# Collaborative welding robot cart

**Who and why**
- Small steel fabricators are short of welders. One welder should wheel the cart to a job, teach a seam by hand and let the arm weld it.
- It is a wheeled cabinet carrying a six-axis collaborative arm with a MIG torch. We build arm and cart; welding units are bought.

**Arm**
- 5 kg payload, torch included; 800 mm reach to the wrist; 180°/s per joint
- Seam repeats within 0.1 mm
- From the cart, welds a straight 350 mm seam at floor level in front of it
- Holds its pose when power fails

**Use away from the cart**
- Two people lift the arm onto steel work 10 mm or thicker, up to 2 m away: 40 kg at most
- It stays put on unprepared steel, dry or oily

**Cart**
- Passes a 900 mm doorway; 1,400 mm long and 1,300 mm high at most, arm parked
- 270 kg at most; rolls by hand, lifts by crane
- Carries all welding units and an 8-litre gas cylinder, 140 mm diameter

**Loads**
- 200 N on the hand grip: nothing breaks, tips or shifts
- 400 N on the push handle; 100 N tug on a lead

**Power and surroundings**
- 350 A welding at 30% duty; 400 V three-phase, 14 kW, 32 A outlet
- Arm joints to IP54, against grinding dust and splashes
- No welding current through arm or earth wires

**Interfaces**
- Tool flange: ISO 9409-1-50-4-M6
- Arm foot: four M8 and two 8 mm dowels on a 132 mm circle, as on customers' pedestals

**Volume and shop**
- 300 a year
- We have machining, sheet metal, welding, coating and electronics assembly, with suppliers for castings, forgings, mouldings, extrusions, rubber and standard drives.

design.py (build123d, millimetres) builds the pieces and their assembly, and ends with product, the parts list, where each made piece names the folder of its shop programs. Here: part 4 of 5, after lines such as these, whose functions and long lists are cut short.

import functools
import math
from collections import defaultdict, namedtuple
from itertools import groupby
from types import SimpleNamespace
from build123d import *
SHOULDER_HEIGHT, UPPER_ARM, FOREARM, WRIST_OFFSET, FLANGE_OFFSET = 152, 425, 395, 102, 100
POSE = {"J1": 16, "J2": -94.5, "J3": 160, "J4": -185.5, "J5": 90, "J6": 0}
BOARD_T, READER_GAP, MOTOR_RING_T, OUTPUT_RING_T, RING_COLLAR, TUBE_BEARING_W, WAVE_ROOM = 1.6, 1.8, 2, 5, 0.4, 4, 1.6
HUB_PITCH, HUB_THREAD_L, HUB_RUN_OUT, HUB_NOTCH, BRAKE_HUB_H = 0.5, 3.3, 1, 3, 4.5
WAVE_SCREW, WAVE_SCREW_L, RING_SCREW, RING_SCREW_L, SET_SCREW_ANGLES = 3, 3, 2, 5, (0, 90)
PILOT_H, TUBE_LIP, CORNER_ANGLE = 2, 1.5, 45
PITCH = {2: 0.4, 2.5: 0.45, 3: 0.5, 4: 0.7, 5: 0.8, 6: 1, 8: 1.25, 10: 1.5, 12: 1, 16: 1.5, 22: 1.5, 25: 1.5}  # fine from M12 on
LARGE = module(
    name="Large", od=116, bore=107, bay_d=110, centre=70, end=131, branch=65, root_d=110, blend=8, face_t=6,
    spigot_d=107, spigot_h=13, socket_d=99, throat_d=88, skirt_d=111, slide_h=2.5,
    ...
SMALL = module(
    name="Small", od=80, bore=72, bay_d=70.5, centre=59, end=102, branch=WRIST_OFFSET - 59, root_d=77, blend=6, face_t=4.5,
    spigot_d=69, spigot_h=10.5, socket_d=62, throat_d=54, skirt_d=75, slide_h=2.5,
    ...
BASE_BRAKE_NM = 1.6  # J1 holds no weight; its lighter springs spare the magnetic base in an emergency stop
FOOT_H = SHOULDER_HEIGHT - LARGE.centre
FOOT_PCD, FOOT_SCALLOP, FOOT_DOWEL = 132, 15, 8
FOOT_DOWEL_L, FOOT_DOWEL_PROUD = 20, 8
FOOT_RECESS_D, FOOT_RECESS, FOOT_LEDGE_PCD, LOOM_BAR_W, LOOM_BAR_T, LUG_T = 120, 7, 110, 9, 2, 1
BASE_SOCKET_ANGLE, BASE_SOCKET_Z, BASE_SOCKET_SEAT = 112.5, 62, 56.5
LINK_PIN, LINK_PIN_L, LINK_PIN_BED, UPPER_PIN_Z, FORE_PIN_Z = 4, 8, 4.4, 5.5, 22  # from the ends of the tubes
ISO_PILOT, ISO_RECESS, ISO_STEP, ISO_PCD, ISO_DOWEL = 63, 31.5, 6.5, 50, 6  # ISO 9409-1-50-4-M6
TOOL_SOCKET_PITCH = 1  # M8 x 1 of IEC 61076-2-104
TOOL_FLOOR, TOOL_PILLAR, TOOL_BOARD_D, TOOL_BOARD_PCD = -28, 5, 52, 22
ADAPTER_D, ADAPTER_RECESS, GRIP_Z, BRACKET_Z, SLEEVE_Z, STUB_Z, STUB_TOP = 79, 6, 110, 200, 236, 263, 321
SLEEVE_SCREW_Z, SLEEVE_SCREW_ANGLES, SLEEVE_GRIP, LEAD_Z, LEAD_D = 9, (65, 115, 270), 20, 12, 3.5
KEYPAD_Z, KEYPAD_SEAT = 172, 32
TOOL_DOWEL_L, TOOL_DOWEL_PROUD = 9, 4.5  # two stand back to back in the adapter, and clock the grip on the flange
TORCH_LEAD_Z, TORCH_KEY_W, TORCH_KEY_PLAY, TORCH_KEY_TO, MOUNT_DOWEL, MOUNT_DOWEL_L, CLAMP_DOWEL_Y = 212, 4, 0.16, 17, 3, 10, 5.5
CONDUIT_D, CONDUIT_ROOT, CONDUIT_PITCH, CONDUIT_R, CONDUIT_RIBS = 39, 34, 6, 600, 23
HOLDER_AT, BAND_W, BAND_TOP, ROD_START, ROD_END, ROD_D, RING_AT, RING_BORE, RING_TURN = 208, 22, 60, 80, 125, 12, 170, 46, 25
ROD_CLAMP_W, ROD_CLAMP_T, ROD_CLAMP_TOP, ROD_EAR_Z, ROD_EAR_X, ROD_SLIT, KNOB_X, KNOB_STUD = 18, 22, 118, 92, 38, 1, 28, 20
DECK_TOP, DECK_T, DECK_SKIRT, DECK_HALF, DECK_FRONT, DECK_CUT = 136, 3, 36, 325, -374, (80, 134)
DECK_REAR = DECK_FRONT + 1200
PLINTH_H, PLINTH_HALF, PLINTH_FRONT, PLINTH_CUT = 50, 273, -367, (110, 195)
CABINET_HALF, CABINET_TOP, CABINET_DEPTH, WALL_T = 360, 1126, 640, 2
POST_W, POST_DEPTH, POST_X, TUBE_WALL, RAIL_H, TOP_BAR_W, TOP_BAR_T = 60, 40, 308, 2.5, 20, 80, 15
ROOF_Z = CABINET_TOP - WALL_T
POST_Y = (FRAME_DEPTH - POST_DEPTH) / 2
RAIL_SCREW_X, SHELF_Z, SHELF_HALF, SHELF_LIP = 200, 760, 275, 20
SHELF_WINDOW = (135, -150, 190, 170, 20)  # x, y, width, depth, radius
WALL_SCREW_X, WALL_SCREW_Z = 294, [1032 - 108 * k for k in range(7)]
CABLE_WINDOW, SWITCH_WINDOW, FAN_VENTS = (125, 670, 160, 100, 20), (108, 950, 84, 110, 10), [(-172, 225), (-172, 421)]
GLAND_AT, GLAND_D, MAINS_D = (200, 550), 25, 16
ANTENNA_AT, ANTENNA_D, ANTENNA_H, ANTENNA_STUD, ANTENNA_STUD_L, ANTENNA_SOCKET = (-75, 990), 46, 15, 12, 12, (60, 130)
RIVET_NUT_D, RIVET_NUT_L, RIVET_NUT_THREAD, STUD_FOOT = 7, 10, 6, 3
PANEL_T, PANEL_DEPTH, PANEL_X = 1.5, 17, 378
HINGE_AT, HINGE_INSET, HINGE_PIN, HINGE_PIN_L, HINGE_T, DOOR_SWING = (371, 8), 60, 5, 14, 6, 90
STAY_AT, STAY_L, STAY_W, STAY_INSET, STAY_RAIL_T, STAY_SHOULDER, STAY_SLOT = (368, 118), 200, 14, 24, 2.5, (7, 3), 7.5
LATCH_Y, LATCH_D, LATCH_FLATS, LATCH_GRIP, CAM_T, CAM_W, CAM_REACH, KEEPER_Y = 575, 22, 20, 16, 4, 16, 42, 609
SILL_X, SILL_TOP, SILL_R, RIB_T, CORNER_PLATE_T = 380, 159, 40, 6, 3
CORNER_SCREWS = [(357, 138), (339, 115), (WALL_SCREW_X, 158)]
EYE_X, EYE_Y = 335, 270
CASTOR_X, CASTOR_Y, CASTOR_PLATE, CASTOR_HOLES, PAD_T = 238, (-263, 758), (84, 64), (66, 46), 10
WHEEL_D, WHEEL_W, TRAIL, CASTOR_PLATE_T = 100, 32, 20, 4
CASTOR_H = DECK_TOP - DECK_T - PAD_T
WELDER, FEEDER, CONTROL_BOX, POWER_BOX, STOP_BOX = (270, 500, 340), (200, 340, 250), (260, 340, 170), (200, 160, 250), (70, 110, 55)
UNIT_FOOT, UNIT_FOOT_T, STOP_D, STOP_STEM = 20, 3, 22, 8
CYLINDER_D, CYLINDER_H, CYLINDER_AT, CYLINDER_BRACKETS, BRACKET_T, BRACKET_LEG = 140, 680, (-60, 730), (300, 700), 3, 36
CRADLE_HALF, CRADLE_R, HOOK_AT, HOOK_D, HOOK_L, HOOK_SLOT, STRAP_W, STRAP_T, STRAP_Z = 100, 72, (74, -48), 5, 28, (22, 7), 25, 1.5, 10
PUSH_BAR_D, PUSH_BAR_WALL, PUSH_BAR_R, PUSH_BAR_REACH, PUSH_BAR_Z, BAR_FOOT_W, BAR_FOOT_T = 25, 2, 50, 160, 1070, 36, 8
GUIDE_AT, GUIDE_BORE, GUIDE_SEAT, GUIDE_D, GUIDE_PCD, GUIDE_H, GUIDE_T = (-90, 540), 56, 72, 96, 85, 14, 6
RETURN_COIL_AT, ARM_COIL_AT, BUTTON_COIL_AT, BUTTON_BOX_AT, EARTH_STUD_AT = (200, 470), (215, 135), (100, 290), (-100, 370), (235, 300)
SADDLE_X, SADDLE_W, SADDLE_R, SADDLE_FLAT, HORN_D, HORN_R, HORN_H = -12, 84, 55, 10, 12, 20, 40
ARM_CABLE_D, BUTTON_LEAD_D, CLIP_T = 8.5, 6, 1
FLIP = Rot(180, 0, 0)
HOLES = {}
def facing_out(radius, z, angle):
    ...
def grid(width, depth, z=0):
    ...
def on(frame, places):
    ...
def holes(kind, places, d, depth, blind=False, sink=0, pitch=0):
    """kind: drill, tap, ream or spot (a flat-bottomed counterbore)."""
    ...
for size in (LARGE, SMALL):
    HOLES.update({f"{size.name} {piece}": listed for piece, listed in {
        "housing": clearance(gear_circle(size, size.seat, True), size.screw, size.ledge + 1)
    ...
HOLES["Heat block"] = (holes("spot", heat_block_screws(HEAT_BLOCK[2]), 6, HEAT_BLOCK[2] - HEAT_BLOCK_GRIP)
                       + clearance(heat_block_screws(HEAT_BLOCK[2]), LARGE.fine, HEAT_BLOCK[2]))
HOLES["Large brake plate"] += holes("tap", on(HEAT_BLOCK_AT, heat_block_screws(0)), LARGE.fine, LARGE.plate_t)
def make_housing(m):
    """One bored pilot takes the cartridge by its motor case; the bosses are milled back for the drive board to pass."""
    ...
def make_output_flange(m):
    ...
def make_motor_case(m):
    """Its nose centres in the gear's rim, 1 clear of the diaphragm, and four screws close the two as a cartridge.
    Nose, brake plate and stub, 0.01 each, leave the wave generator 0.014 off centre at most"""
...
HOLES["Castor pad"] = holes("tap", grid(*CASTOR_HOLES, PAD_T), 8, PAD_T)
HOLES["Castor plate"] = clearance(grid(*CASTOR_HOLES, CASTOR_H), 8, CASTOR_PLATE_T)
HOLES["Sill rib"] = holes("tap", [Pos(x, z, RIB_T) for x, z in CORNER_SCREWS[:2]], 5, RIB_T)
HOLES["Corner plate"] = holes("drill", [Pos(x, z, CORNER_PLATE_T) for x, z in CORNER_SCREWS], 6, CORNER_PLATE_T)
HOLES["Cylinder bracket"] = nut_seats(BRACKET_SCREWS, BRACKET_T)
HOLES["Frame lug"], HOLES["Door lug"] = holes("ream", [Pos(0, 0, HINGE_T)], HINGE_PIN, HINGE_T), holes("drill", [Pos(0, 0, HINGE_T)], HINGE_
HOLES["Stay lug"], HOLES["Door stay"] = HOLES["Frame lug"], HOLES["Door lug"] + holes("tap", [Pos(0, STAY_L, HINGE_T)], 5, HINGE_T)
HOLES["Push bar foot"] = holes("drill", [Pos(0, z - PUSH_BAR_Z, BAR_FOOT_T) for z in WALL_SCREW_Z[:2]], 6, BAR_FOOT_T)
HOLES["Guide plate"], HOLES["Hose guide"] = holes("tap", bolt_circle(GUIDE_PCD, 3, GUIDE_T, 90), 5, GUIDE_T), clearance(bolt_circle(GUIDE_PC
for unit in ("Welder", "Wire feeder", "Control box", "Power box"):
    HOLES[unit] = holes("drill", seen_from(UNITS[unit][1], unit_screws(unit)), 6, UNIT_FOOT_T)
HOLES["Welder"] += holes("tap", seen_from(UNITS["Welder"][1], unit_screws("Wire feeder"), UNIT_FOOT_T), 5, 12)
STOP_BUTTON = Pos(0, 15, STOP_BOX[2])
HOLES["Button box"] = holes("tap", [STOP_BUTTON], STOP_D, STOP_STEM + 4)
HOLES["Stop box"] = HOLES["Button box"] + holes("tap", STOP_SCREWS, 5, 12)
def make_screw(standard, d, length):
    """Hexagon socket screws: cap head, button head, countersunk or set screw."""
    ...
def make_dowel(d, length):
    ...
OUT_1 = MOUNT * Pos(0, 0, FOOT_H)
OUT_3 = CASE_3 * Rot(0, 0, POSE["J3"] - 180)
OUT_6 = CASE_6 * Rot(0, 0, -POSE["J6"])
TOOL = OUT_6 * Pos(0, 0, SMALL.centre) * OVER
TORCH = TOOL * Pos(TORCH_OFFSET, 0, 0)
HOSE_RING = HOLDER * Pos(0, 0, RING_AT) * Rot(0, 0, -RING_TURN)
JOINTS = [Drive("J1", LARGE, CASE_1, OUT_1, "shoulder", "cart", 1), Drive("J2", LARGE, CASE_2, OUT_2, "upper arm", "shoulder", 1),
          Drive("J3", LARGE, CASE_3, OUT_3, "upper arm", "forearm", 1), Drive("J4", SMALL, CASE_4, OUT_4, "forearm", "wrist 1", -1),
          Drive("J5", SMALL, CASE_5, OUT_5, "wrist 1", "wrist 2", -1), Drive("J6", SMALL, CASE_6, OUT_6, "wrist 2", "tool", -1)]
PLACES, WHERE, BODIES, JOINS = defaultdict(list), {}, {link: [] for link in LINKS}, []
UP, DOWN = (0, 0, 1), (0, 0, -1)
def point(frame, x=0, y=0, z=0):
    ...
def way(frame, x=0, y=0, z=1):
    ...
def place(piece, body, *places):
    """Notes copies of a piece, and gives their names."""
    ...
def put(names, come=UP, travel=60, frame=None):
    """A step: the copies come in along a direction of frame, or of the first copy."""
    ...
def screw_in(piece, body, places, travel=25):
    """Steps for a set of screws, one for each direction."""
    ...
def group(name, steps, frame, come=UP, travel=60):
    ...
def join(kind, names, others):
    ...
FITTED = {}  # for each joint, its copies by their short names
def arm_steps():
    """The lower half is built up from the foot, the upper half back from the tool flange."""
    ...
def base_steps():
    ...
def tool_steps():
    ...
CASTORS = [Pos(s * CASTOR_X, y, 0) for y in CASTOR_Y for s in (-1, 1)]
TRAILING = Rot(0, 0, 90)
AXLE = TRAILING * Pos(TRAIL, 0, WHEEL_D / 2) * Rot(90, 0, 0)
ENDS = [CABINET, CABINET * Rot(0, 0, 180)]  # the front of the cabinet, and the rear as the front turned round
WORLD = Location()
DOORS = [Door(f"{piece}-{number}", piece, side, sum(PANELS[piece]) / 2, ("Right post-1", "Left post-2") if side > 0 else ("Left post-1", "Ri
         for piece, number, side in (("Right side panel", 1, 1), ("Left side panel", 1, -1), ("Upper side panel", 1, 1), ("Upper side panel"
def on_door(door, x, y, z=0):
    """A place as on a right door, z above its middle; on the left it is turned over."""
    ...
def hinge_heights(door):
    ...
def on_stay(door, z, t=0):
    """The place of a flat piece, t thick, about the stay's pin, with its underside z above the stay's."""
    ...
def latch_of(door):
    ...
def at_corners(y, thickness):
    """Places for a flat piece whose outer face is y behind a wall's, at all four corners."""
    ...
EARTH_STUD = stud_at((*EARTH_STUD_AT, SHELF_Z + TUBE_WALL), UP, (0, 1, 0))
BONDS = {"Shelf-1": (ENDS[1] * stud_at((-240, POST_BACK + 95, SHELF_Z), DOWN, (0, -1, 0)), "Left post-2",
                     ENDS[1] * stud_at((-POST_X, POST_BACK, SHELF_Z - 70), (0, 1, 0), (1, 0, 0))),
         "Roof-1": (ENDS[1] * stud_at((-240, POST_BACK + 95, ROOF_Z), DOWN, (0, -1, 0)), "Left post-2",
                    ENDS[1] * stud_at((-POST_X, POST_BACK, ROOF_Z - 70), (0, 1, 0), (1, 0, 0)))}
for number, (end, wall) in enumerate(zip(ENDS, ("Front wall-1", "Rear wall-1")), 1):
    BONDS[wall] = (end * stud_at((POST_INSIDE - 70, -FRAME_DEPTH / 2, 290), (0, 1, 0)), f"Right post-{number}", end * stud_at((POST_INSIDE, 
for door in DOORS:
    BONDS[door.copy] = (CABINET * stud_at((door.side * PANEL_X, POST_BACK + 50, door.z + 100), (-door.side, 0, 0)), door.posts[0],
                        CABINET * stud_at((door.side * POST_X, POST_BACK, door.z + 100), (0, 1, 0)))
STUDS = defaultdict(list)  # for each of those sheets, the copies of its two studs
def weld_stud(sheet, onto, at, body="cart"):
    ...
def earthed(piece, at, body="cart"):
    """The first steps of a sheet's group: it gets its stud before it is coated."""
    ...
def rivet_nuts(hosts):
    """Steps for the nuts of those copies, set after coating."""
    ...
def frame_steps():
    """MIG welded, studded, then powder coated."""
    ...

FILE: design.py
def cart_steps():
    steps = frame_steps()
    for k, at in enumerate(CASTORS):
        castor = place("Castor plate", "cart", at) + place("Castor fork", f"fork {k + 1}", at * TRAILING) + place("Castor wheel", f"wheel {k + 1}", at * AXLE)
        steps += [put(castor, DOWN), *screw_in("Castor bolt", "cart", [at * p * FLIP for p in grid(*CASTOR_HOLES, CASTOR_H - CASTOR_PLATE_T)], 13)]
    units = {name: place(name, "cart", at) for name, (_, at) in UNITS.items()}
    screwed_down = lambda name: [put(units[name], travel=10), *screw_in("Panel screw", "cart", unit_screws(name), UNITS[name][0][2] + 20)]
    trims = place("Shelf trim", "cart", SHELF * Pos(*SHELF_WINDOW[:2])), place("Wall trim", "cart", REAR_WALL * Pos(*CABLE_WINDOW[:2]))
    join("press", trims[0], ["Shelf-1"])
    join("press", trims[1], ["Rear wall-1"])
    shelf = [*earthed("Shelf", SHELF), weld_stud("Power box-1", "Shelf-1", EARTH_STUD), *rivet_nuts(["Shelf-1"]), put(trims[0], travel=8)]
    steps += [put(place("Clamp cup", "cart", CUP)), *screw_in("Cup screw", "cart", [CUP * hole.place for hole in HOLES["Clamp cup"]], 40),
              *screwed_down("Welder"), *screwed_down("Wire feeder"), {"group": "shelf", "steps": shelf}, {"put": ["@shelf"], "path": [[0, 0, 20], [0, -660, 0]]},
              *screw_in("Panel screw", "cart", on(SHELF, grid(2 * RAIL_SCREW_X, 2 * POST_Y, TUBE_WALL))), *screwed_down("Control box"), *screwed_down("Power box")]
    rear = [*earthed("Rear wall", REAR_WALL), put(trims[1], travel=8), put(place("Mains gland", "cart", GLAND)),
            put(place("Gland nut", "cart", GLAND * Pos(0, 0, -WALL_T) * OVER)),
            put(place("Antenna", "cart", ANTENNA)), put(place("Antenna nut", "cart", ANTENNA * Pos(0, 0, -WALL_T) * OVER)),
            put(units["Stop box"]), put(place("Stop button", "cart", UNITS["Stop box"][1] * STOP_BUTTON))]
    for k, bracket in enumerate(place("Cylinder bracket", "cart", *CRADLES), 1):
        rear += group(f"cylinder bracket {k}", [{"put": [bracket]}, *rivet_nuts([bracket])], WORLD, (0, 1, 0))
    rear += screw_in("Panel screw", "cart", [p * Pos(0, 0, WALL_T) for p in REAR_FIXINGS])
    feet = place("Push bar foot", "cart", *[REAR_WALL * Pos(s * WALL_SCREW_X, PUSH_BAR_Z) * OVER for s in (-1, 1)])
    bar = place("Push bar", "cart", Pos(0, CABINET_DEPTH + BAR_FOOT_T, PUSH_BAR_Z))
    join("weld", feet, bar)
    saddle = place("Cable saddle", "cart", SADDLE * Rot(0, 180, 0))
    horns = place("Cable horns", "cart", SADDLE * Pos(0, -HORN_D / 2, HORN_H - HORN_D / 2 + 1) * Rot(-90, 0, 0))
    front = [*earthed("Front wall", FRONT_WALL), put(saddle, frame=WORLD), put(horns, (0, -1, 0), frame=WORLD),
             put(place("Guide plate", "cart", GUIDE * Pos(0, 0, -GUIDE_T))), put(place("Hose guide", "cart", GUIDE)),
             *screw_in("Panel screw", "cart", [GUIDE * hole.place for hole in HOLES["Hose guide"]])]
    join("weld", ["Guide plate-1", *saddle, *horns], ["Front wall-1"])
    steps += [*group("rear wall", rear, REAR_WALL, DOWN), *screw_in("Panel screw", "cart", [REAR_WALL * p * FLIP for p in wall_screws(WALL_SCREW_Z[2:], 0)]),
              *group("push bar", [{"put": bar}, put(feet, DOWN)], REAR_WALL, DOWN),
              *screw_in("Push bar screw", "cart", [REAR_WALL * p * FLIP for p in wall_screws(WALL_SCREW_Z[:2], -BAR_FOOT_T)]),
              {"group": "front wall", "steps": front}, {"put": ["@front wall"], "path": [[0, 0, PLINTH_H + 10], [0, -60, 0]]},
              *screw_in("Panel screw", "cart", on(FRONT_WALL, wall_screws(WALL_SCREW_Z)))]
    plates = place("Corner plate", "cart", *at_corners(-CORNER_PLATE_T, CORNER_PLATE_T))
    heads = lambda spots: [end * Pos(s * x, -CABINET_DEPTH / 2 - CORNER_PLATE_T, z) * UPRIGHT for end in ENDS for s in (-1, 1) for x, z in spots]
    steps += [put(plates[:2]), put(plates[2:]), *screw_in("Corner screw", "cart", heads(CORNER_SCREWS[:2])), *screw_in("Post screw", "cart", heads(CORNER_SCREWS[2:])),
              *group("roof", earthed("Roof", CABINET * Pos(0, 0, ROOF_Z)), WORLD),
              *screw_in("Panel screw", "cart", on(CABINET, grid(2 * RAIL_SCREW_X, 2 * POST_Y, CABINET_TOP))),
              # Each eye's ring lies in the plane of its sling leg.
              put(place("Lifting eye", "cart", *[CABINET * p * Rot(0, 0, s * CORNER_ANGLE) for p, s in zip(grid(2 * EYE_X, 2 * EYE_Y, CABINET_TOP), (1, -1, -1, 1))]))]
    cylinder, clamp = place("Gas cylinder", "cart", Pos(*CYLINDER_AT, DECK_TOP)), place("Return clamp", "cart", RETURN_CLAMP)
    join("rests", cylinder, ["Deck-1"])
    join("rests", clamp, ["Clamp cup-1"])
    steps += [put(cylinder, (0, 1, 0), 200)]
    for at in CRADLES:
        hooks = place("Strap hook", "cart", *[at * Pos(s * HOOK_AT[0], HOOK_AT[1]) for s in (-1, 1)])
        strap = place("Cylinder strap", "cart", at)
        buckle = place("Strap buckle", "cart", at * Pos(0, CYLINDER_D / 2 + STRAP_T, STRAP_Z + STRAP_W / 2))
        steps += [{"put": hooks, "path": [[0, -8, 0], [0, 0, 20]]}, {"put": strap, "in_place": "tied"}, put(buckle, (0, 1, 0))]
    buttons = [{"put": place("Button box", "cart", BUTTON_BOX)}, put(place("Stop button", "cart", BUTTON_BOX * STOP_BUTTON))]
    join("magnet", ["Button box-1"], ["Welder-1"])
    return steps + [{"group": "button box", "steps": buttons}, {"put": ["@button box"], "path": [[0, 0, 25], [0, -120, 0]]}, put(clamp)]


def clip_steps():
    """The cables are clipped to the deck through the open right side."""
    return [{"put": place(piece, "cart", at * spot), "path": [[0, 0, 100], [400, 250, 0]]}
            for name, (d, at) in CLIPS.items() for piece, spot in ((name, WORLD), ("Panel screw", clip_screw(d, 2 * CLIP_T)))]


def door_steps():
    """The side panels are hung once the cabinet is wired, the lower ones first."""
    steps = []
    for k, door in enumerate(DOORS, 1):
        leaf, knob, at = f"door {k}", f"latch {k}", latch_of(door)
        sheet = earthed(door.piece, on_door(door, PANEL_X + PANEL_T, CABINET_DEPTH / 2) * Rot(0, 0, -90) * UPRIGHT, leaf)
        lugs = place("Door lug", leaf, *[on_door(door, *HINGE_AT, z + HINGE_T / 2) * Pos(0, 0, -HINGE_T / 2) for z in hinge_heights(door)])
        lugs += place("Stay rail", leaf, on_stay(door, -STAY_RAIL_T, STAY_RAIL_T))
        join("weld", lugs, [door.copy])
        stay = [put(place("Door stay", f"stay {k}", on_stay(door, 0, HINGE_T)), (-1, 0, 0)),
                put(place("Stay screw", f"stay {k}", Pos(0, STAY_L) * Pos(on_stay(door, 0).position) * FLIP), travel=15)]
        latch = [put(place("Latch body", leaf, at) + place("Latch knob", knob, at)), put(place("Latch nut", leaf, at * Pos(0, 0, -PANEL_T) * OVER)),
                 put(place("Latch cam", knob, at * Pos(0, 0, -LATCH_GRIP)), DOWN)]
        steps += [{"group": leaf, "steps": [*sheet, put(lugs, (-1, 0, 0)), *stay, *latch]}, {"put": [f"@{leaf}"], "path": [[0, 0, 16], [60 * door.side, 0, 0]]}]
    return steps


ORDER = [*cart_steps(),
         *group("arm on its base", [*base_steps(), *arm_steps(), *tool_steps()], WORLD, travel=1000),
         *clip_steps(), *door_steps()]

# A board's sockets from J1 on: kind, place of pin 1, turn on the board, nets from pin 1
Plug = namedtuple("Plug", "kind at turn nets")
POWER, BUS, PHASES, COIL, KEYS = ("+48V", "GND"), ("CANH", "CANL"), ("U", "V", "W"), ("+48V_BRAKE", "BRAKE"), ("+24V_TOOL", "RS485_A", "GND", "RS485_B")
LINES = (*BUS, COIL[0])  # the brakes' own supply runs with the bus pair
WRIST_FUSE, OUTLET_FUSE, BRAKE_AMPS = 5, 2, sum(j.m.brake_watts for j in JOINTS) / 48
PLUGS = {  # an XT30 has its minus on pin 1
    "Large drive board": {
        "tube power": Plug("XT30", (2.5, -42), 0, POWER[::-1]), "branch power": Plug("XT30", (30.5, 20), 180, POWER[::-1]),
        "tube bus": Plug("GH 3", (12, -30), 0, LINES), "branch bus": Plug("GH 3", (37, -17), 90, LINES),
        "motor": Plug("MR30", (-16, 19.5), 135, PHASES), "brake": Plug("PH 2", (-33, -11), 270, COIL),
        "wrist power": Plug("Nano-Fit", (-14, -38), 90, ("+48V_WRIST", "GND"))},
    "Small drive board": {
        "tube power": Plug("Nano-Fit", (-1.25, -28.5), 90, POWER), "branch power": Plug("Nano-Fit", (25.5, 11.5), 270, POWER),
        "tube bus": Plug("GH 3", (-8.25, -13.75), 0, LINES), "branch bus": Plug("GH 3", (17, 8.5), 90, LINES),
        "motor": Plug("XH 3", (-21, 8), 90, PHASES), "brake": Plug("PH 2", (-22.5, -9), 270, COIL)},
    "Tool board": {
        "tube power": Plug("XH 2", (19, -6.5), 90, POWER), "tube bus": Plug("GH 2", (19.5, 4), 90, BUS),
        "socket": Plug("PH 4", (-13, -5), 270, KEYS), "button": Plug("SH 2", (1, 13.5), 0, ("BUTTON", "GND"))}}
PEG_D, PEGS = 1.7, [Pos(7.18, y, BOARD_T) for y in (0, -2.5)]  # of a Molex 105313 header, from its pin 1
for size in (LARGE, SMALL):
    HOLES[f"{size.name} drive board"] += holes("drill", [Pos(*plug.at) * Rot(0, 0, plug.turn) * peg for plug in PLUGS[f"{size.name} drive board"].values()
                                                         if plug.kind == "Nano-Fit" for peg in PEGS], PEG_D, BOARD_T)
# The step that joins the arm's halves, and the last before the caps
ARM_JOINED, ARM_BUILT = (f"{screw}-{len(PLACES[screw])}" for screw in ("Large radial screw", "Large board screw"))
CART_BUILT = "Return clamp-1"
# One end of a run: its words, and the points and holds from there toward the other end
Leg = namedtuple("Leg", "end points")
# One end of a loom: its two legs with their lengths, the hold where they meet, the points from there on, and the pins of plus and minus
Fork = namedtuple("Fork", "power bus tails hold points poles", defaults=[(1, 2)])


def leg(end, frame, *points):
    return Leg(end, [p if isinstance(p, dict) else point(frame, *p) for p in points])


def on_board(copy, title, **more):
    plugs = PLUGS[copy.rsplit("-")[0]]
    twins = sum(plug.nets == plugs[title].nets for plug in plugs.values()) > 1
    return {"board": copy, "ref": f"J{list(plugs).index(title) + 1}", **({"keyed": "like sockets are in parallel"} if twins else {}), **more}


def poles(plug):
    minus = plug.nets.index("GND") + 1
    return 3 - minus, minus


def on_unit(copy, by, frame, **more):
    return {"on": copy, "by": by, "at": point(frame), "out": way(frame), "row": way(frame, 0, 1, 0), **more}


def harness(name, after, a, b, **conductors):
    lengths, holds = iter(LENGTHS[name]), {}
    run = ["a", next(lengths)]
    for p in a.points + b.points[::-1]:
        if isinstance(p, dict):
            holds[f"h{len(holds) + 1}"] = p
        run += [f"h{len(holds)}", next(lengths)] if isinstance(p, dict) else [p]
    return {"name": name, "after": after, "ends": {"a": a.end, "b": b.end}, "holds": holds, "runs": [[*run, "b"]], **conductors}


def wires(nets, size, colours, amps):
    return [[net, f"a.{k}", f"b.{k}", f"{size} {colour}", amps] for k, (net, colour) in enumerate(zip(nets, colours.split()), 1)]


def cable(kind, d, nets, colours, amps):
    return [{"kind": kind, "d": d, "from": "a", "to": "b",
             "cores": [[net, str(k), str(k), colour, amps * (net not in ("PE", *BUS))] for k, (net, colour) in enumerate(zip(nets, colours.split()), 1)]}]

def through_tube(j, *onward, outlet="tube power"):
    """From a drive board through its grommet and down the joint's wire tube.
    The grommet is closed with the joint at mid-range, so the loose wires twist 175 degrees each way."""
    m, top, (board,), (grommet,) = j.m, j.m.board + BOARD_T, FITTED[j.name]["drive board"], FITTED[j.name]["wire grommet"]
    plugs = PLUGS[f"{m.name} drive board"]
    x, y = plugs["tube bus"].at
    tail = f"{m.name} {outlet.split()[0]}"
    bow = {"Large tube": [(0, -4, top + 7)], "Large wrist": [(-11, -10, top + 5), (-4, -2, top + 8)],
           "Small tube": [(-2.5, -5, top + 3.5), (-8, 1, top + 4), (-10, 8, top + 5), (-5, 13, top + 6), (0, 10, top + 7), (0.3, 3.5, top + 7)]}[tail]
    return Fork(leg(on_board(board, outlet, after=ARM_BUILT, out=way(j.case, 0, 1, 0)), j.case, *bow),
                leg(on_board(board, "tube bus", after=ARM_BUILT), j.case, (0.85 * x, 0.8 * y, top + 12), (0.3 * x, 0.1 * y, top + 10)), TAILS[tail],
                {"by": grommet, "at": point(j.case, z=m.board + BOARD_T / 2), "along": way(j.case)},
                [point(j.case, z=m.centre), point(j.case, z=2), *onward], poles(plugs[outlet]))


def through_branch(j, **tied):
    """From a drive board over its edge to the tie post under it, and down beside the motor into the housing's branch."""
    m, top, gap, (board,), (post,) = j.m, j.m.board + BOARD_T, max(j.m.bore, j.m.bay_d) / 2 - 2.3, FITTED[j.name]["drive board"], FITTED[j.name]["tie post"]
    plugs = PLUGS[f"{m.name} drive board"]
    x, y = plugs["branch bus"].at
    bow = [(37, -10, top + 4), (46, -9, top + 5), (gap - 1, -3, top - 3)] if m is LARGE else [(25, -12, top + 6), (27, -8, top + 12), (gap - 1, -3, top + 7), (gap, -2, top - 2)]
    over = [(x + 4, y + 3, top + 12), (gap - 4, -2, top + 10), (gap - 1, 2, top)] if m is LARGE else [(x + 6, y - 2, top + 12), (gap - 2, 3, top + 8), (gap, 2.5, top)]
    return Fork(leg(on_board(board, "branch power", after=ARM_BUILT, out=way(j.case, 0, -1, 0)), j.case, *bow),
                leg(on_board(board, "branch bus", after=ARM_BUILT), j.case, *over), TAILS[f"{m.name} branch"],
                {"tie": post, "at": point(j.case, (m.case_d + m.loom_d + 1) / 2, 0, m.plate_top + 8), "along": way(j.case), **tied},
                [point(j.case, m.branch - 5, 0, m.centre + 2)], poles(plugs["branch power"]))


def solder_cups(x, y=0):
    return Leg(on_unit("Base socket-1", "solder", OUT_1 * BASE_SOCKET * Pos(x, y, -FITTINGS["Base socket"][1]) * OVER, pitch=3), [])


def at_base():
    """From the socket's cups in a slack bow down to the loom bar."""
    frame, z = OUT_1 * Rot(0, 0, BASE_SOCKET_ANGLE), FOOT_RECESS - FOOT_H + 3
    cups = [leg(solder_cups(x).end, frame, (27 + 2 * x, 0, z + 36), (40, 2 * x, z + 12)) for x in (2, -2)]
    return Fork(*cups, TAILS["base"], {"tie": "Loom bar-1", "at": point(frame, 22, 0, z), "along": way(frame, 1, 0, 0)}, [point(frame, 0, 0, z + 22)])


def at_tool():
    legs = [leg(on_board("Tool board-1", title), OUT_6, (14, PLUGS["Tool board"][title].at[1] * 0.7, -8), (4, 3, -15)) for title in ("tube power", "tube bus")]
    return Fork(*legs, TAILS["tool"], {"tie": "Tool tie post-1", "at": point(OUT_6, -3.5, 6, -9), "along": way(OUT_6)}, [])


def loom(name, a, b, gauge, amps, after, supply=POWER, lines=LINES, **trunk):
    """A power pair, and the bus pair twisted with the brake line, from one board to the next. It is tied in before the next link or cartridge is threaded over it."""
    ends, runs = {}, [{"via": ["fork a", *LENGTHS[name], *a.points, *b.points[::-1], "fork b"], **trunk}]
    for side, fork in (("a", a), ("b", b)):
        ends.update({f"power {side}": fork.power.end, f"bus {side}": fork.bus.end})
        runs += [[f"power {side}", fork.tails[0], *fork.power.points, f"fork {side}"],
                 {"via": [f"bus {side}", fork.tails[1], *fork.bus.points, f"fork {side}"], "cover": "twisted"}]
    return {"name": name, "after": after, "ends": ends, "holds": {"fork a": a.hold, "fork b": b.hold}, "runs": runs,
            "wires": [[net, f"power a.{i}", f"power b.{k}", f"AWG{gauge} silicone {colour}", amps] for net, i, k, colour in zip(supply, a.poles, b.poles, ("red", "black"))]
            + [[net, f"bus a.{k}", f"bus b.{k}", f"AWG26 silicone {colour}", 0.05 if net in BUS else BRAKE_AMPS]
               for k, (net, colour) in enumerate(zip(lines, ("white", "blue", "orange")), 1)]}


def looms():
    j1, j2, j3, j4, j5, j6 = JOINTS
    housing = lambda j: FITTED[j.name]["housing"][0]
    forearm = [point(OUT_3, *p) for p in [(3, 0, -30), (50, 0, -LARGE.branch), (FOREARM - 100, 0, -LARGE.branch)]]
    earth = Leg(on_unit("Foot-1", "ring M4", OUT_1 * FOOT_EARTH * Rot(0, 0, -90) * UPRIGHT), [])
    return [loom("Base loom", at_base(), through_tube(j1), 18, 8, "Loom bar screw-2"), loom("Shoulder loom", through_branch(j1), through_tube(j2), 18, 7, housing(j1)),
            loom("Upper arm loom", through_branch(j2), through_branch(j3, after=ARM_JOINED), 18, 5, housing(j2), cover="braid"),
            loom("Forearm loom", through_tube(j3, *forearm, outlet="wrist power"), through_branch(j4), 20, 3, "@forearm", ("+48V_WRIST>+48V", "GND")),
            loom("Wrist 1 loom", through_tube(j4), through_branch(j5), 20, 2.5, housing(j5)), loom("Wrist 2 loom", through_tube(j5), through_branch(j6), 20, 2, housing(j6)),
            loom("Tool loom", through_tube(j6), at_tool(), 22, 0.9, "Tool socket-1", lines=BUS),
            harness("Foot earth", "Base socket-1", solder_cups(2, 4.5), earth, wires=wires(["PE"], "1.5 mm2 flex", "green-yellow", 0))]


def joint_leads(j):
    """Motor and brake come with their leads, which go up through the board's notch."""
    m, copy, top = j.m, {piece: names[0] for piece, names in FITTED[j.name].items()}, j.m.board + BOARD_T
    notch, (x, y) = -m.notch[0] - 4.5, PLUGS[f"{m.name} drive board"]["brake"].at
    over = [(notch + 1, 1, top + 1)] if m is LARGE else [(notch, 3, top + 9), (notch + 4, 7, top + 15)]
    motor = leg(on_unit(copy["stator"], "lead", j.case * Pos(-m.lead_r, 0, m.stator_z + m.stator_h), pitch=0.3 * m.lead_hole), j.case,
                (-m.lead_r, 0, m.plate_top + 2), (notch - (m is LARGE), 2 * (m is SMALL), m.board - 4), *over)
    brake = leg(on_unit(copy["brake"], "lead", j.case * facing_out(m.brake_d / 2, m.plate_top + m.brake_h - 4, 200), pitch=1.3), j.case,
                (notch, -3.3, m.board), (notch + 1, -4, top + 8), ((notch + x) / 2, y + 1, top + 14))
    return [harness(f"{j.name} motor", ARM_BUILT, motor, Leg(on_board(copy["drive board"], "motor", fitted_in_place=True), []),
                    wires=wires(PHASES, f"AWG{16 if m is LARGE else 22} silicone", "red yellow blue", m.motor_amps)),
            harness(f"{j.name} brake", ARM_BUILT, brake, Leg(on_board(copy["drive board"], "brake"), []),
                    wires=wires(COIL, "AWG26 silicone", "red black", m.brake_watts / 48))]


def tool_leads():
    inside = lambda name, frame: OUT_6 * frame * Pos(0, 0, -FITTINGS[name][1]) * OVER
    outlet = leg(on_unit("Tool socket-1", "lead", inside("Tool socket", TOOL_SOCKET), pitch=1.3), OUT_6, (-23, -2, -17), (-18, -6, -9))
    button = leg(on_unit("Tool button-1", "lead", inside("Tool button", TOOL_BUTTON), pitch=1.3), OUT_6, (0, 23, -18), (1, 18, -10.5))
    tape = {"by": "tape", "on": "Grip-1", "at": point(TOOL, 0, -31.5, 126), "along": way(TOOL, -1, 0, 0.5)}
    plug = leg(on_unit("Tool socket-1", "M8 4", WHERE["Tool plug-1"] * Pos(-13, 0, 9.5) * Rot(0, -90, 0), drawn="Tool plug-1",
                       after="Tool plug-1", fitted_in_place=True), TOOL,
               (45, -36, 100), tape, (-40, -24, 148), (-66, 5, 180), (-68, 35, 235), (-42, 50, 268), (-12, 55, 256),
               (0, 40, SLEEVE_Z + LEAD_Z), (0, 16, SLEEVE_Z + LEAD_Z), (0, 6, SLEEVE_Z - 6), (0, 8, KEYPAD_Z + 16))
    key = Leg(on_unit("Teach key-1", "JST PH 4", TOOL * Pos(0, 0, GRIP_Z) * KEYPAD * Pos(0, 0, -FITTINGS["Teach key"][1]) * OVER), [])
    return [harness("Tool socket", "Tool socket-1", outlet, Leg(on_board("Tool board-1", "socket", fitted_in_place=True), []),
                    wires=wires(KEYS, "AWG26 silicone", "brown white blue black", 1.5)),
            harness("Tool button", "Tool socket-1", button, Leg(on_board("Tool board-1", "button"), []),
                    wires=wires(("BUTTON", "GND"), "AWG28 silicone", "yellow black", 0.01)),
            harness("Teach lead", "Teach key-1", plug, key, cables=cable("4x0.14 grey flex cable", LEAD_D - 0.1, KEYS, "brown white blue black", 0.1))]


def socket(unit, title, by, *points):
    (width, _, _), at = UNITS[unit]
    return leg(on_unit(f"{unit}-1", by, at * Pos(width / 2 + SOCKET_H, *SOCKETS[unit][title][:2]) * Rot(0, 90, 0)), WORLD, *points)


def in_front(unit, x, z):
    (_, depth, _), at = UNITS[unit]
    return at * Pos(x, -depth / 2 - SOCKET_H, z) * UPRIGHT


def gland(title, *points):
    return leg(on_unit("Power box-1", "screw", in_front("Power box", *POWER_GLANDS[title])), WORLD, *points)


def lug(stud):
    return Leg(on_unit(stud, "ring M5", WHERE[stud] * Pos(0, 0, STUD_FOOT) * Rot(0, 0, 90) * UPRIGHT), [])


def coil(centre, r, pitch, start, turns):
    """Points of a coil that lies on the deck, anticlockwise and upward from the angle start."""
    return [(centre[0] + r * math.cos(a), centre[1] + r * math.sin(a), DECK_TOP + pitch * (0.5 + k / 8))
            for k in range(round(8 * turns) + 1) for a in [math.radians(start + 45 * k)]]


def clipped(name):
    d, at = CLIPS[name]
    return {"by": f"{name}-1", "at": point(at, z=d / 2 + CLIP_T), "along": way(at, 1, 0, 0)}


def cabinet_cables():
    """The power box's screw terminals lie behind its glands, and a "mould" is a bayonet welding plug"""
    three_phase, colours = ("L1", "L2", "L3", "PE", "N"), "brown black grey green-yellow blue"
    stops = ("STOP_A", "STOP_A_BACK", "STOP_B", "STOP_B_BACK")
    outlet = Pos(0, -STOP_BOX[1] / 2 - SOCKET_H, STOP_BOX[2] / 2) * UPRIGHT
    stop = leg(on_unit("Stop box-1", "lead", UNITS["Stop box"][1] * outlet), WORLD, (185, 670, 740), (160, 630, 690))
    grip = {"by": "Mains gland-1", "at": point(GLAND, z=22), "along": way(GLAND)}
    # The lead goes on to a CEE 32 A plug
    inlet = leg({"by": "open", "at": [200, DECK_REAR + 110, 20], "out": [0, -0.2, 1]}, WORLD,
                (200, 885, 200), (200, 790, 470), grip, (200, 560, 555), (200, 380, 610))
    gas = leg(on_unit("Gas cylinder-1", "fitting", Pos(*CYLINDER_AT, DECK_TOP) * Pos(90, 0, CYLINDER_H + 55) * Rot(0, 90, 0)), WORLD, (95, 725, 830), (90, 690, 700))
    # Arm cable, button lead and return lead lie in three coils side by side, and each pays out over 3 m when the base is set on the work.
    # The fixed runs come down outside all coils, so the turns lift off freely.
    arm = leg(on_unit("Base socket-1", "M17 6", OUT_1 * BASE_SOCKET * Pos(0, 0, 11)), WORLD,
              (-22, 5, 328), (-8, 44, 315), (18, 74, 280), (85, 140, 220), *coil(ARM_COIL_AT, 85, 9, -45, 6.5)[::-1])
    buttons = leg(on_unit("Button box-1", "lead", BUTTON_BOX * outlet), WORLD, (-85, 60, 240), (-20, 55, 205), (32, 90, 198), (36, 180, 192),
                  *coil(BUTTON_COIL_AT, 70, 6.5, 45, 7.375)[::-1])
    clamp = leg(on_unit("Return clamp-1", "ring M10", RETURN_CLAMP * Pos(0, 0, 30) * Rot(0, 0, 180) * UPRIGHT), WORLD, *coil(RETURN_COIL_AT, 115, 15, -90, 4.375)[::-1])
    return [
        harness("Mains lead", CART_BUILT, gland("mains", (185, 280, 830), (195, 215, 750)), inlet, cables=cable("5x6 flex cable", MAINS_D - 0.1, three_phase, colours, 22)),
        harness("Welder mains", CART_BUILT, gland("welder", (135, 280, 830), (150, 220, 750)), socket("Welder", "mains", "lead", (130, 480, 400), (160, 300, 560)),
                cables=cable("4x4 flex cable", 14, three_phase[:4], colours, 19)),
        harness("Control mains", CART_BUILT, gland("control", (100, 335, 900)), socket("Control box", "mains", "lead"),
                cables=cable("3x1.5 flex cable", 8, ("L1", "N", "PE"), "brown blue green-yellow", 3)),
        harness("Cabinet earth", CART_BUILT, gland("earth"), lug(*STUDS["Power box-1"]), wires=wires(["PE"], "6 mm2", "green-yellow", 0)),
        *[harness(f"Earth of {sheet}", CART_BUILT, *map(lug, STUDS[sheet]), wires=wires(["PE"], "6 mm2 flex", "green-yellow", 0)) for sheet in BONDS],
        harness("Stop circuit", CART_BUILT, socket("Control box", "stop", "M12 4", (90, 255, 795), (115, 215, 750), (125, 330, 690)), stop,
                cables=cable("4x0.5 cable", 6, stops, "brown white blue black", 0.05)),
        harness("Welder control", CART_BUILT, socket("Control box", "welder", "M12 5", (88, 215, 790), (85, 195, 720)), socket("Welder", "robot", "M12 5", (110, 350, 450)),
                cables=cable("5x0.34 screened cable", 6, ("ENABLE", "+24V", "GND", "WELD_H", "WELD_L"), "brown white blue black grey", 0.1)),
        harness("Feeder control", CART_BUILT, socket("Welder", "feeder", "M17 4", (135, 290, 480)), socket("Wire feeder", "welder", "M17 4", (85, 320, 570)),
                cables=cable("4x1 cable", 8, ("+42V", "GND", "FEED_H", "FEED_L"), "brown blue white black", 4)),
        harness("Welding lead", CART_BUILT, socket("Welder", "plus", "mould", (105, 205, 440)), socket("Wire feeder", "plus", "mould", (50, 255, 525)),
                wires=wires(["ARC"], "50 mm2 silicone", "black", WELD_AMPS)),
        harness("Return lead", CART_BUILT, socket("Welder", "minus", "mould"), clamp,
                wires=wires(["WORK"], "50 mm2 silicone", "black", WELD_AMPS)),
        harness("Antenna lead", CART_BUILT, Leg(on_unit("Control box-1", "SMA", UNITS["Control box"][1] * ANTENNA_PORT * Pos(0, 0, SOCKET_H)), []),
                Leg(on_unit("Antenna-1", "lead", ANTENNA * Pos(0, 0, -ANTENNA_STUD_L) * OVER), []), cables=[{"kind": "RG174 coax", "d": 2.8, "from": "a", "to": "b"}]),
        harness("Gas hose", CART_BUILT, socket("Wire feeder", "gas", "fitting", (50, 550, 676), (80, 630, 676)), gas,
                cables=[{"kind": "PU hose 8x5", "d": 8, "from": "a", "to": "b"}]),
        harness("Button lead", CART_BUILT, socket("Control box", "buttons", "M12 8", (125, 190, 850), (190, 180, 720), (265, 235, 400), (270, 265, 190), clipped("Button lead clip")),
                buttons, cables=cable("8x0.25 flex cable", BUTTON_LEAD_D, (*stops, "+24V", "START", "PAUSE", "GND"), "white brown green yellow grey pink blue red", 0.05)),
        harness("Arm cable", "@arm on its base",
                socket("Control box", "arm", "M17 6", (130, 140, 810), (165, 120, 720), (170, 60, 570), (105, 35, 400), (97, 30, 250), (117, 28, 168), clipped("Arm cable clip")),
                arm, cables=[{"kind": "6x1.5 red screened cable", "d": ARM_CABLE_D, "from": "a", "to": "b", "cores": ARM_CORES}])]


WELD_AMPS = 190  # 350 A at 30% duty
ARM_CORES = [[net, str(k), str(k), core, amps] for k, (net, core, amps) in enumerate(zip(
    (*POWER, *LINES, "PE"), ("red", "black", "white 0.34 mm2", "blue 0.34 mm2", "orange 0.34 mm2", "green-yellow"), (8, 8, 0, 0, BRAKE_AMPS, 0)), 1)]
# Free lengths, from each end or hold to the next
TAILS = {"Large tube": (28, 50), "Large wrist": (35, 50), "Small tube": (51, 33), "Large branch": (50, 55), "Small branch": (55, 45), "base": (80, 90), "tool": (35, 37)}
LENGTHS = {
    "Base loom": [208], "Shoulder loom": [158], "Upper arm loom": [385], "Forearm loom": [548], "Wrist 1 loom": [113], "Wrist 2 loom": [113], "Tool loom": [108],
    "Foot earth": [95], "Tool socket": [30], "Tool button": [30], "Teach lead": [90, 375],
    **{f"{j.name} brake": [50] for j in JOINTS}, **{f"{j.name} motor": [48 if j.m is LARGE else 65] for j in JOINTS},
    "Mains lead": [780, 640], "Welder mains": [810], "Control mains": [148], "Cabinet earth": [90], "Stop circuit": [800], "Welder control": [525],
    "Feeder control": [285], "Welding lead": [330], "Return lead": [3600], "Gas hose": [490], "Antenna lead": [160], "Arm cable": [890, 4020], "Button lead": [920, 3880],
    **{f"Earth of {sheet}": [260 if "panel" in sheet else 145] for sheet in BONDS}}
HARNESSES = [*looms(), *[leads for j in JOINTS for leads in joint_leads(j)], *tool_leads(), *cabinet_cables()]
# The bought torch's 4.5 m hose pack holds wire liner, gas hose and welding lead in a corrugated conduit, and slides in ring and guide.
# Parked, it lies in two turns of 165 mm radius behind the left door; for welding these are drawn out, which frees 2.5 m and eases the wire.
TURN = [(410, 490, [0, 1, 0]), (575, 325, [0, 0, -1]), (410, 160, [0, -1, 0]), (235, 160, [0, -1, 0]), (70, 325, [0, 0, 1]), (235, 490, [0, 1, 0])]
STOWED = [["cart", [x, y, z], heading] for x, (y, z, heading) in zip(5 * [-330] + 6 * [-283], 2 * TURN)]
TORCH_PLUG, CONDUIT_END = in_front("Wire feeder", *TORCH_SOCKET), TORCH * along_conduit(CONDUIT_RIBS)
HOSE_PACK = {"d": CONDUIT_D, "finish": "black plastic", "through": [
    ["tool", point(CONDUIT_END), way(CONDUIT_END, z=-1)], ["forearm", [-335, -212, 455], [-0.2, 1, 0]],
    ["forearm", [-318, -165, 600], [0.45, -0.2, 1]], ["forearm", point(HOSE_RING), way(HOSE_RING, 0, -1, 0)], ["forearm", [-90, -70, 690], [0.6, 0.2, -1]],
    ["cart", point(GUIDE), [-0.4, 1, -0.3]], ["cart", [-215, 150, 520], [-1, 0.9, 0]], ["cart", [-325, 290, 535], [-0.4, 1, 0]],
    *STOWED, ["cart", [-250, 62, 455], [0.25, 0, 1]], ["cart", point(TORCH_PLUG), way(TORCH_PLUG, z=-1)]]}

# ================================================================ list of pieces
# Screws in the arm are class 10.9 or better, and go in with medium thread locker.
STANDARD = {
    "Tool board screw": ("ISO4762", 2.5, 5), "Adapter screw": ("ISO4762", 6, 10), "Grip screw": ("ISO4762", 5, 16),
    "Collar bolt": ("ISO4762", 5, 65), "Stub screw": ("ISO10642", 3, 20), "Clamp screw": ("ISO4762", 5, 25), "Foot bolt": ("ISO4762", 8, 25),
    "Foot dowel": ("ISO2338", FOOT_DOWEL, FOOT_DOWEL_L), "Riser bolt": ("ISO4762", 8, 35), "Magnet screw": ("ISO4762", 6, 50), "Castor bolt": ("ISO7380", 8, 12),
    "Panel screw": ("ISO7380", 5, 12), "Corner screw": ("ISO7380", 5, 10), "Post screw": ("ISO7380", 5, 16), "Cover screw": ("ISO4762", 5, 16),
    "Link pin": ("ISO2338", LINK_PIN, LINK_PIN_L), "Mount dowel": ("ISO2338", MOUNT_DOWEL, MOUNT_DOWEL_L), "Heat block screw": ("ISO4762", LARGE.fine, 20),
    "Earth screw": ("ISO4762", 4, 8), "Loom bar screw": ("ISO4762", 3, 8), "Hinge pin": ("ISO2338", HINGE_PIN, HINGE_PIN_L), "Push bar screw": ("ISO7380", 5, 20),
    "Wave generator screw": ("ISO4026", WAVE_SCREW, WAVE_SCREW_L), "Encoder ring screw": ("ISO4026", RING_SCREW, RING_SCREW_L),
    "Hose ring screw": ("ISO4762", 4, 12), "Cup screw": ("ISO7380", 5, 16)}
# thread, across flats, height, stud
PILLARS = {"Tool pillar": (2.5, 4.5, TOOL_PILLAR, 3), "Tool tie post": (2.5, 4.5, 15, 5)}
# diameter, length, length of the head
DIAMOND_PINS = {"Foot diamond pin": (FOOT_DOWEL, FOOT_DOWEL_L, FOOT_DOWEL_PROUD), "Tool dowel": (ISO_DOWEL, TOOL_DOWEL_L, TOOL_DOWEL_PROUD),
                "Mount diamond pin": (MOUNT_DOWEL, MOUNT_DOWEL_L, MOUNT_DOWEL_L / 2)}
for size in (LARGE, SMALL):
    DIAMOND_PINS[f"{size.name} dowel"] = (size.dowel, size.dowel_length, size.dowel_head)
    PILLARS[f"{size.name} pillar"] = (size.fine, size.pillar_af, size.pillar, size.pillar_stud)
    PILLARS[f"{size.name} tie post"] = (size.fine, size.pillar_af, size.tie_post, size.plate_t - 1)
    STANDARD.update({f"{size.name} {piece}": part for piece, part in {
        "radial screw": ("ISO10642", size.screw, size.radial_length),
        "output screw": ("ISO4762", size.screw, size.output_length), "gear screw": ("ISO4762", size.screw, size.gear_screw),
        "brake screw": ("ISO4762", size.fine, size.brake_screw), "board screw": ("ISO4762", size.fine, size.board_screw),
        "case screw": ("ISO4762", size.fine, size.case_flange + 3), "board pin": ("ISO2338", size.pin, size.pin_length),
        "cap screw": ("ISO10642", size.cap_screw, size.cap_screw_length)}.items()})

WROUGHT, CAST, MILD, SHEET = "aluminium 6061-T6", "aluminium A356", "mild steel S235", "steel DC01"
WHITE, BLACK, ANODISED, ORANGE = "#eeefec paint", "#272933 paint", "#1b1c22 anodised", "#e2521c anodised"


def thread(male, d, z0, z1, at=WORLD, pitch=0):
    return {"male": male, "d": d, "pitch": pitch or PITCH[d], "from": point(at, z=z0), "to": point(at, z=z1)}


# Threads that the lathe cuts, from their open end
TURNED_THREADS = {}
for size in (LARGE, SMALL):
    TURNED_THREADS[f"{size.name} motor shaft"] = [thread(True, size.hub_thread, size.shaft_end, size.thread_start, pitch=HUB_PITCH)]
    TURNED_THREADS[f"{size.name} encoder hub"] = [thread(False, size.hub_thread, size.thread_start, size.hub_floor, pitch=HUB_PITCH)]


def tapped(name):
    return [thread(False, h.d, 0, -h.depth, h.place, h.pitch) for h in HOLES.get(name, []) if h.kind == "tap"] + TURNED_THREADS.get(name, [])


def made(material, finish, *names):
    return {name: {"folder": name.lower().replace(" ", "_"), "material": material, "finish": finish, "threads": tapped(name)} for name in names}


def bought(label, material, parts, threads=(), **flags):
    """parts: {piece: (finish, grams)}; threads belong to the first."""
    return {name: {"bought": label, "material": material, "finish": finish, "grams": grams, "threads": tapped(name) + list(threads) * (k == 0), **flags}
            for k, (name, (finish, grams)) in enumerate(parts.items())}


def fitting(name, label, finish, grams, pitch=0):
    return bought(label, "brass C360", {name: (finish, grams)}, [thread(True, FITTINGS[name][0], 0, -FITTINGS[name][1], pitch=pitch)])

def brake_pieces(kind, m, torque):
    return bought(f"spring-applied holding brake {m.brake_d} x {m.brake_h}, 48 V {m.brake_watts} W, {torque} Nm, friction disc floating on a splined hub", "steel C45",
                  {f"{kind} brake": ("zinc steel", m.grams["brake"]), f"{kind} brake disc": ("blackened steel", m.grams["disc"]), f"{kind} brake hub": ("steel", m.grams["hub"])})


def joint_pieces(m):
    n, g = lambda *pieces: [f"{m.name} {piece}" for piece in pieces], m.grams
    parts = lambda **listed: {f"{m.name} {piece.replace('_', ' ')}": value for piece, value in listed.items()}
    return {
        **made(CAST, WHITE, *n("housing")), **made("steel C45", "blackened steel", *n("output flange", "motor shaft")),
        **made(WROUGHT, "aluminium", *n("motor case", "brake plate", "wire tube", "encoder hub")), **made("rubber NBR", "grey rubber", *n("slide ring")),
        **made("ABS", "#eeefec plastic", *n("cap")), **made(WROUGHT, ORANGE, *n("rim")), **made("foam", "#d8d8d4 rubber", *n("cap gasket")),
        **made("FR4", "green", *n("drive board")),
        **bought(f"high-torque strain wave reducer size {m.gear_size}, 100:1, hollow hat type with crossed-roller output bearing", "alloy steel 42CrMo4",
                 parts(gear=("steel", g["gear"]), gear_output=("steel", g["output"]), wave_generator=("steel", g["wave"]))),
        **bought(f"frameless servo motor {m.stator_d} x {m.stator_h}, 48 V, {m.motor_nm} Nm, {m.motor_amps} A, 3100 rpm", "electrical steel M270-35A",
                 parts(stator=("copper", g["stator"]), rotor=("steel", g["rotor"]))),
        **brake_pieces(m.name, m, m.brake_nm),
        **bought(f"rotary shaft seal {m.shaft_d} x {m.seal_d} x {m.seal_w}", "rubber NBR", parts(shaft_seal=("black rubber", 2))),
        **bought(f"split cable grommet {m.board_hole} x {m.loom_d}", "silicone", parts(wire_grommet=("black rubber", 0.6))),
        **bought(f"sealed ball bearing {m.tube_bearing_name}-2RS", "bearing steel 100Cr6", parts(tube_bearing_inner=("steel", 1.5), tube_bearing_outer=("steel", 2.5))),
        **bought(f"wave spring washer for a {m.bearing_d} mm bearing, {m.wave_free} high when free, {m.preload} N at {WAVE_ROOM}", "spring steel",
                 parts(wave_washer=("blackened steel", g["washer"])), flexible=True),
        **bought(f"push-in cable bush for a {m.lead_hole} mm hole", "silicone", parts(lead_bush=("black rubber", 0.1))),
        **bought(f"multipole magnet ring {m.ring_d} x {m.ring_bore}, incremental track", "stainless steel 430", parts(motor_encoder_ring=("dark grey plastic", g["motor_ring"]))),
        **bought(f"magnet ring {m.output_ring_d} x {m.tube_d}, absolute track, on a hub for two set screws", "stainless steel 430",
                 parts(output_encoder_ring=("dark grey plastic", g["output_ring"]))),
        **bought(f"shielded ball bearing {m.bearing_name}-2Z, clearance C3", "bearing steel 100Cr6",
                 parts(bearing_inner=("steel", g["bearing"] / 2), bearing_outer=("steel", g["bearing"] / 2)))}


NUT_THREAD = thread(False, 5, RIVET_NUT_THREAD - RIVET_NUT_L, -RIVET_NUT_L)
STRAP = f"lashing strap {STRAP_W} mm with cam buckle and two hooks"
PIECES = {
    **joint_pieces(LARGE), **joint_pieces(SMALL), **brake_pieces("Base", LARGE, BASE_BRAKE_NM),
    **made(CAST, WHITE, "Elbow"), **made(WROUGHT, WHITE, "Foot", "Upper arm tube", "Forearm tube"), **made("rubber EPDM", "#9a9ea2 rubber", "Arm collar"),
    **made(WROUGHT, "aluminium", "Tube flange", "Forearm plug", "Tool flange", "Grip collar", "Heat block", "Rod clamp"), **made("FR4", "green", "Tool board"),
    **made(WROUGHT, ANODISED, "Grip adapter", "Grip", "Torch bracket", "Grip stub", "Torch clamp", "Riser"), **made("stainless steel 303", "stainless steel", "Holder rod"),
    **made("phenolic laminate", "black plastic", "Insulator", "Insulating bush"), **made("galvanised steel DX51D", "zinc steel", "Loom bar"),
    **made(MILD, BLACK, "Centre plate", "Deck", "Plinth", "Pole plate", "Deck rail", "Castor pad", "Right post",
           "Left post", "Cross rail", "Top bar", "Sill rib", "Corner plate", "Cylinder bracket",
           "Frame lug", "Door lug", "Stay lug", "Stay rail", "Latch keeper", "Push bar", "Push bar foot", "Guide plate", "Cable horns"), **made(MILD, "zinc steel", "Door stay"),
    **made("acetal (POM)", "black plastic", "Hose guide", "Clamp cup"),
    **made(SHEET, BLACK, "Sill", "Cable saddle", "Shelf", "Front wall", "Rear wall", "Roof", *PANELS),
    **bought("air-cooled robot MIG torch 350 A, 4.5 m, 30 degree neck", "copper", {
        "Torch body": ("black plastic", 380), "Torch conduit": ("black plastic", 40), "Torch nut": ("black plastic", 40), "Torch neck": ("#23262e plastic", 230),
        "Diffuser": ("brass", 70), "Contact tip": ("copper", 12), "Gas nozzle": ("chrome", 95)}),
    **bought("hinged band clamp 80 mm with lever and M6 stud", "stainless steel 304",
             {"Band clamp": ("chrome", 110), "Band lever": ("black plastic", 12)}, [thread(True, 6, BAND_TOP, BAND_TOP + 10)]),
    **bought("star knob 34 mm with M6 stud", "PA6", {"Star knob": ("black plastic", 14)}, [thread(True, 6, 0, -KNOB_STUD)]),
    **bought("two-piece conduit guide ring 46 mm with brass thread inserts, on a swivel with M6 stud", "PA6",
             {"Ring swivel": ("chrome", 40), "Hose ring": ("black plastic", 8), "Hose ring cap": ("black plastic", 5)}, [thread(True, 6, 0, -10)]),
    **bought("switchable magnet 270 kgf with detent handle", MILD, {
        "Magnet body": ("#4a4b4f paint", 1000), "Magnet cover": ("#e6d21e paint", 140), "Magnet shoe": ("blackened steel", 65), "Magnet handle": ("#aab0b8 paint", 260)}),
    **bought("swivel castor 100 mm with total brake and long pedal, 150 kg", MILD,
             {"Castor plate": ("blackened steel", 220), "Castor fork": ("blackened steel", 300), "Castor wheel": ("#2c2d30 rubber", 260)}),
    **bought("lifting eye bolt DIN 580 M10", "steel C45", {"Lifting eye": ("zinc steel", 110)}, [thread(True, 10, 0, -17)]),
    **bought("MIG welding power source 350 A, 3 x 400 V", SHEET, {"Welder": ("#17181c paint", 32000)}),
    **bought("enclosed four-roll wire feeder with side-loaded 5 kg spool, gas valve and Euro socket", SHEET, {"Wire feeder": ("#17181c paint", 14000)}),
    **bought("robot control box, 230 V to 48 V 8 A, with electronic fuse, two-channel stop relay, 1 A brake output, braking resistor and WLAN programming", SHEET,
             {"Control box": ("#17181c paint", 9000)}),
    **bought("power box with 32 A main switch, RCD, 20 A and 10 A breakers and earth bar", SHEET, {"Power box": ("#30333b paint", 4000)}),
    **bought("emergency stop box, two normally closed contacts", "PC", {"Stop box": ("yellow plastic", 180)}),
    **bought("latching mushroom head 40 mm, M22", "PC", {"Stop button": ("red plastic", 20)}, [thread(True, STOP_D, 0, -STOP_STEM)]),
    **bought("hand-held button box with two-channel emergency stop, start, pause and magnet", "PC", {"Button box": ("black plastic", 260)}),
    **bought("quarter-turn wing latch M22 with friction spring", "zinc", {"Latch body": ("black paint", 30), "Latch knob": ("black paint", 55), "Latch cam": ("zinc steel", 22)},
             [thread(True, LATCH_D, 0, 1 - LATCH_GRIP)]),
    **bought("shoulder screw DIN 923 M5 x 3", MILD, {"Stay screw": ("zinc steel", 4)}, [thread(True, 5, 0, -7)]),
    **bought("toothed lock nut M22 x 1.5", MILD, {"Latch nut": ("zinc steel", 8)}, [thread(False, LATCH_D, 0, 4)]),
    **bought(STRAP, "webbing", {"Cylinder strap": ("black fabric", 12)}, flexible=True),
    **bought(STRAP, MILD, {"Strap hook": ("zinc steel", 8), "Strap buckle": ("zinc steel", 60)}),
    **{name: part for clip, (d, _) in CLIPS.items() for name, part in bought(f"P-clip for {d} mm cable", "PA6", {clip: ("black plastic", 1)}).items()},
    **bought("shielding gas cylinder 8 l with regulator", "alloy steel 42CrMo4", {"Gas cylinder": ("dark grey paint", 13000)}),
    **bought("welding return clamp 400 A with pot magnet", MILD, {"Return clamp": ("brass", 600)}),
    **bought("angled M8 plug, 4 pins", "PA6", {"Tool plug": ("black plastic", 6)}), **bought("cable grommet 6 x 3.5", "rubber EPDM", {"Lead grommet": ("grey rubber", 0.3)}),
    **fitting("Base socket", "M17 panel socket, 6 pins, M16 x 1.5", "steel", 25), **fitting("Tool socket", "M8 panel socket, 4 pins, M8 x 1", "chrome", 8, TOOL_SOCKET_PITCH),
    **fitting("Tool button", "flat push button M12, 24 V", "stainless steel", 8), **fitting("Teach key", "five-way teaching key M16, 24 V, RS485", "black plastic", 15),
    **bought("earth weld stud M5 with toothed nut", MILD, {"Earth stud": ("copper", 5)}),
    **bought("blind rivet nut M5, flush head, for 1 to 2.5 mm", MILD, {"Rivet nut": ("zinc steel", 1.8)}, [NUT_THREAD], set=True),
    **bought("blind rivet nut M5, flush head, for 2.5 to 4 mm", MILD, {"Plate rivet nut": ("zinc steel", 1.9)}, [NUT_THREAD], set=True),
    **bought("cable gland M25 x 1.5 for 13 to 18 mm cable", "PA6", {"Mains gland": ("black plastic", 18)}, [thread(True, GLAND_D, 0, -9)]),
    **bought("lock nut M25 x 1.5", "PA6", {"Gland nut": ("black plastic", 3)}, [thread(False, GLAND_D, 0, 6)]),
    **bought("screw-mount puck antenna 2.4 GHz, M12 x 1, with coax lead and SMA plug", "ASA", {"Antenna": ("black plastic", 35)},
             [thread(True, ANTENNA_STUD, 0, -ANTENNA_STUD_L)]),
    **bought("toothed lock nut M12 x 1", MILD, {"Antenna nut": ("zinc steel", 4)}, [thread(False, ANTENNA_STUD, 0, 4)]),
    **bought("edge grommet strip for 2.5 mm sheet", "rubber EPDM", {"Shelf trim": ("black rubber", 18)}),
    **bought("edge grommet strip for 2 mm sheet", "rubber EPDM", {"Wall trim": ("black rubber", 12)}),
    **bought("thermal gap pad 28 x 12, 5 W/mK", "silicone", {"Heat pad": ("grey rubber", 2.5)}),
    **bought("large washer ISO 7093 M8", MILD, {"Riser washer": ("zinc steel", 6)})}
for name, (d, across, height, stud) in PILLARS.items():
    PIECES.update(bought(f"hexagon pillar M{d} x {height}, male and female", "brass C360", {name: ("brass", round(0.007 * across**2 * height, 1))},
                         [thread(True, d, 0, -stud), thread(False, d, height, height - pillar_thread(d, height))]))
for name, (d, length, head) in DIAMOND_PINS.items():
    PIECES.update(bought(f"diamond locating pin {d} p6 x {length}, relieved head {head:g} long", "bearing steel 100Cr6", {name: ("steel", round(0.0053 * d**2 * length, 1))}))
for name, (norm, d, length) in STANDARD.items():
    PIECES[name] = {"bought": f"{norm} {'M' * (norm != 'ISO2338')}{d}x{length}",
                    "finish": "blackened steel" if name in ("Panel screw", "Foot bolt", "Clamp screw", "Castor bolt", "Cover screw", "Push bar screw") else "zinc steel"}


def copies(name, piece):
    return [at * piece for at in PLACES[name]]


def standard(name):
    norm, d, length = STANDARD[name]
    return copies(name, make_dowel(d, length) if norm == "ISO2338" else make_screw(norm, d, length))


def hinge(name, fixed, moving, frame, sense=1, **more):
    return {"name": name, "type": "hinge", "on": fixed, "moves": moving, "at": point(frame), "axis": way(frame, z=sense), **more}


# The ranges are the controller's. Folded, the torch would meet the upper arm, so the wrist runs through them with the arm upright.
# J1 to J3 have all of theirs only where cabinet, deck and torch are out of the way.
UPRIGHT_ARM, CLEARED = {"J3": 0, "J4": -90, "J5": 0}, {"J4": ["J3", "J5"], "J5": ["J3", "J4"], "J6": ["J3", "J4", "J5"]}


def first(*joints):
    return {"after": {name: UPRIGHT_ARM[name] - POSE[name] for name in joints}} if joints else {}


def move(angles, seconds, **more):
    return {"move": dict(zip(POSE, angles)), "seconds": seconds, **more}


# Joint angles from the parked pose, for a straight seam of 400 mm just above the floor in front of the cart
UNFOLDED, OVER_START, OVER_END = (30, 0, -75, 40, -80, 0), (53, 21, -42, 28, -157, -25), (99, 26, -45, 18, -179, 17)
SEAM = [(53.3, 38.5, -38.3, 7.6, -157.3, -24.6), (63.9, 38.0, -34.7, 0.8, -161.6, -14.2), (75.8, 38.6, -34.3, -3.1, -167.1, -3.3),
        (88.0, 40.0, -37.2, -3.5, -173.2, 7.4), (99.3, 42.4, -43.0, -0.7, -179.0, 17.2)]

if __name__ == "__main__":
    assembly = Compound(children=[
        *copies("Large housing", make_housing(LARGE)),  # Large housing
        *copies("Large output flange", make_output_flange(LARGE)),  # Large output flange
        *copies("Large motor case", make_motor_case(LARGE)),  # Large motor case
        *copies("Large brake plate", make_brake_plate(LARGE)),  # Large brake plate
        *copies("Large motor shaft", make_motor_shaft(LARGE)),  # Large motor shaft
        *copies("Large wire tube", make_wire_tube(LARGE)),  # Large wire tube
        *copies("Large encoder hub", make_encoder_hub(LARGE)),  # Large encoder hub
        *copies("Large slide ring", make_slide_ring(LARGE)),  # Large slide ring
        *copies("Large cap", make_cap(LARGE)),  # Large cap
        *copies("Large rim", make_rim(LARGE)),  # Large rim
        *copies("Large cap gasket", make_cap_gasket(LARGE)),  # Large cap gasket
        *copies("Large drive board", make_drive_board(LARGE)),  # Large drive board
        *copies("Large wire grommet", make_wire_grommet(LARGE)),  # Large wire grommet
        *copies("Large gear", make_gear(LARGE)),  # Large gear
        *copies("Large gear output", make_gear_output(LARGE)),  # Large gear output
        *copies("Large wave generator", make_wave_generator(LARGE)),  # Large wave generator
        *copies("Large stator", make_stator(LARGE)),  # Large stator
        *copies("Large rotor", make_ring(LARGE.rotor_seat, LARGE.rotor_d, LARGE.stator_h - 7)),  # Large rotor
        *copies("Large brake", make_brake(LARGE)),  # Large brake
        *copies("Large brake hub", make_brake_hub(LARGE)),  # Large brake hub
        *copies("Large brake disc", make_brake_disc(LARGE)),  # Large brake disc
        *copies("Base brake", make_brake(LARGE)),  # Base brake
        *copies("Base brake hub", make_brake_hub(LARGE)),  # Base brake hub
        *copies("Base brake disc", make_brake_disc(LARGE)),  # Base brake disc
        *copies("Large shaft seal", make_shaft_seal(LARGE)),  # Large shaft seal
        *copies("Large bearing inner", make_bearing_ring(LARGE, outer=False)),  # Large bearing inner
        *copies("Large bearing outer", make_bearing_ring(LARGE, outer=True)),  # Large bearing outer
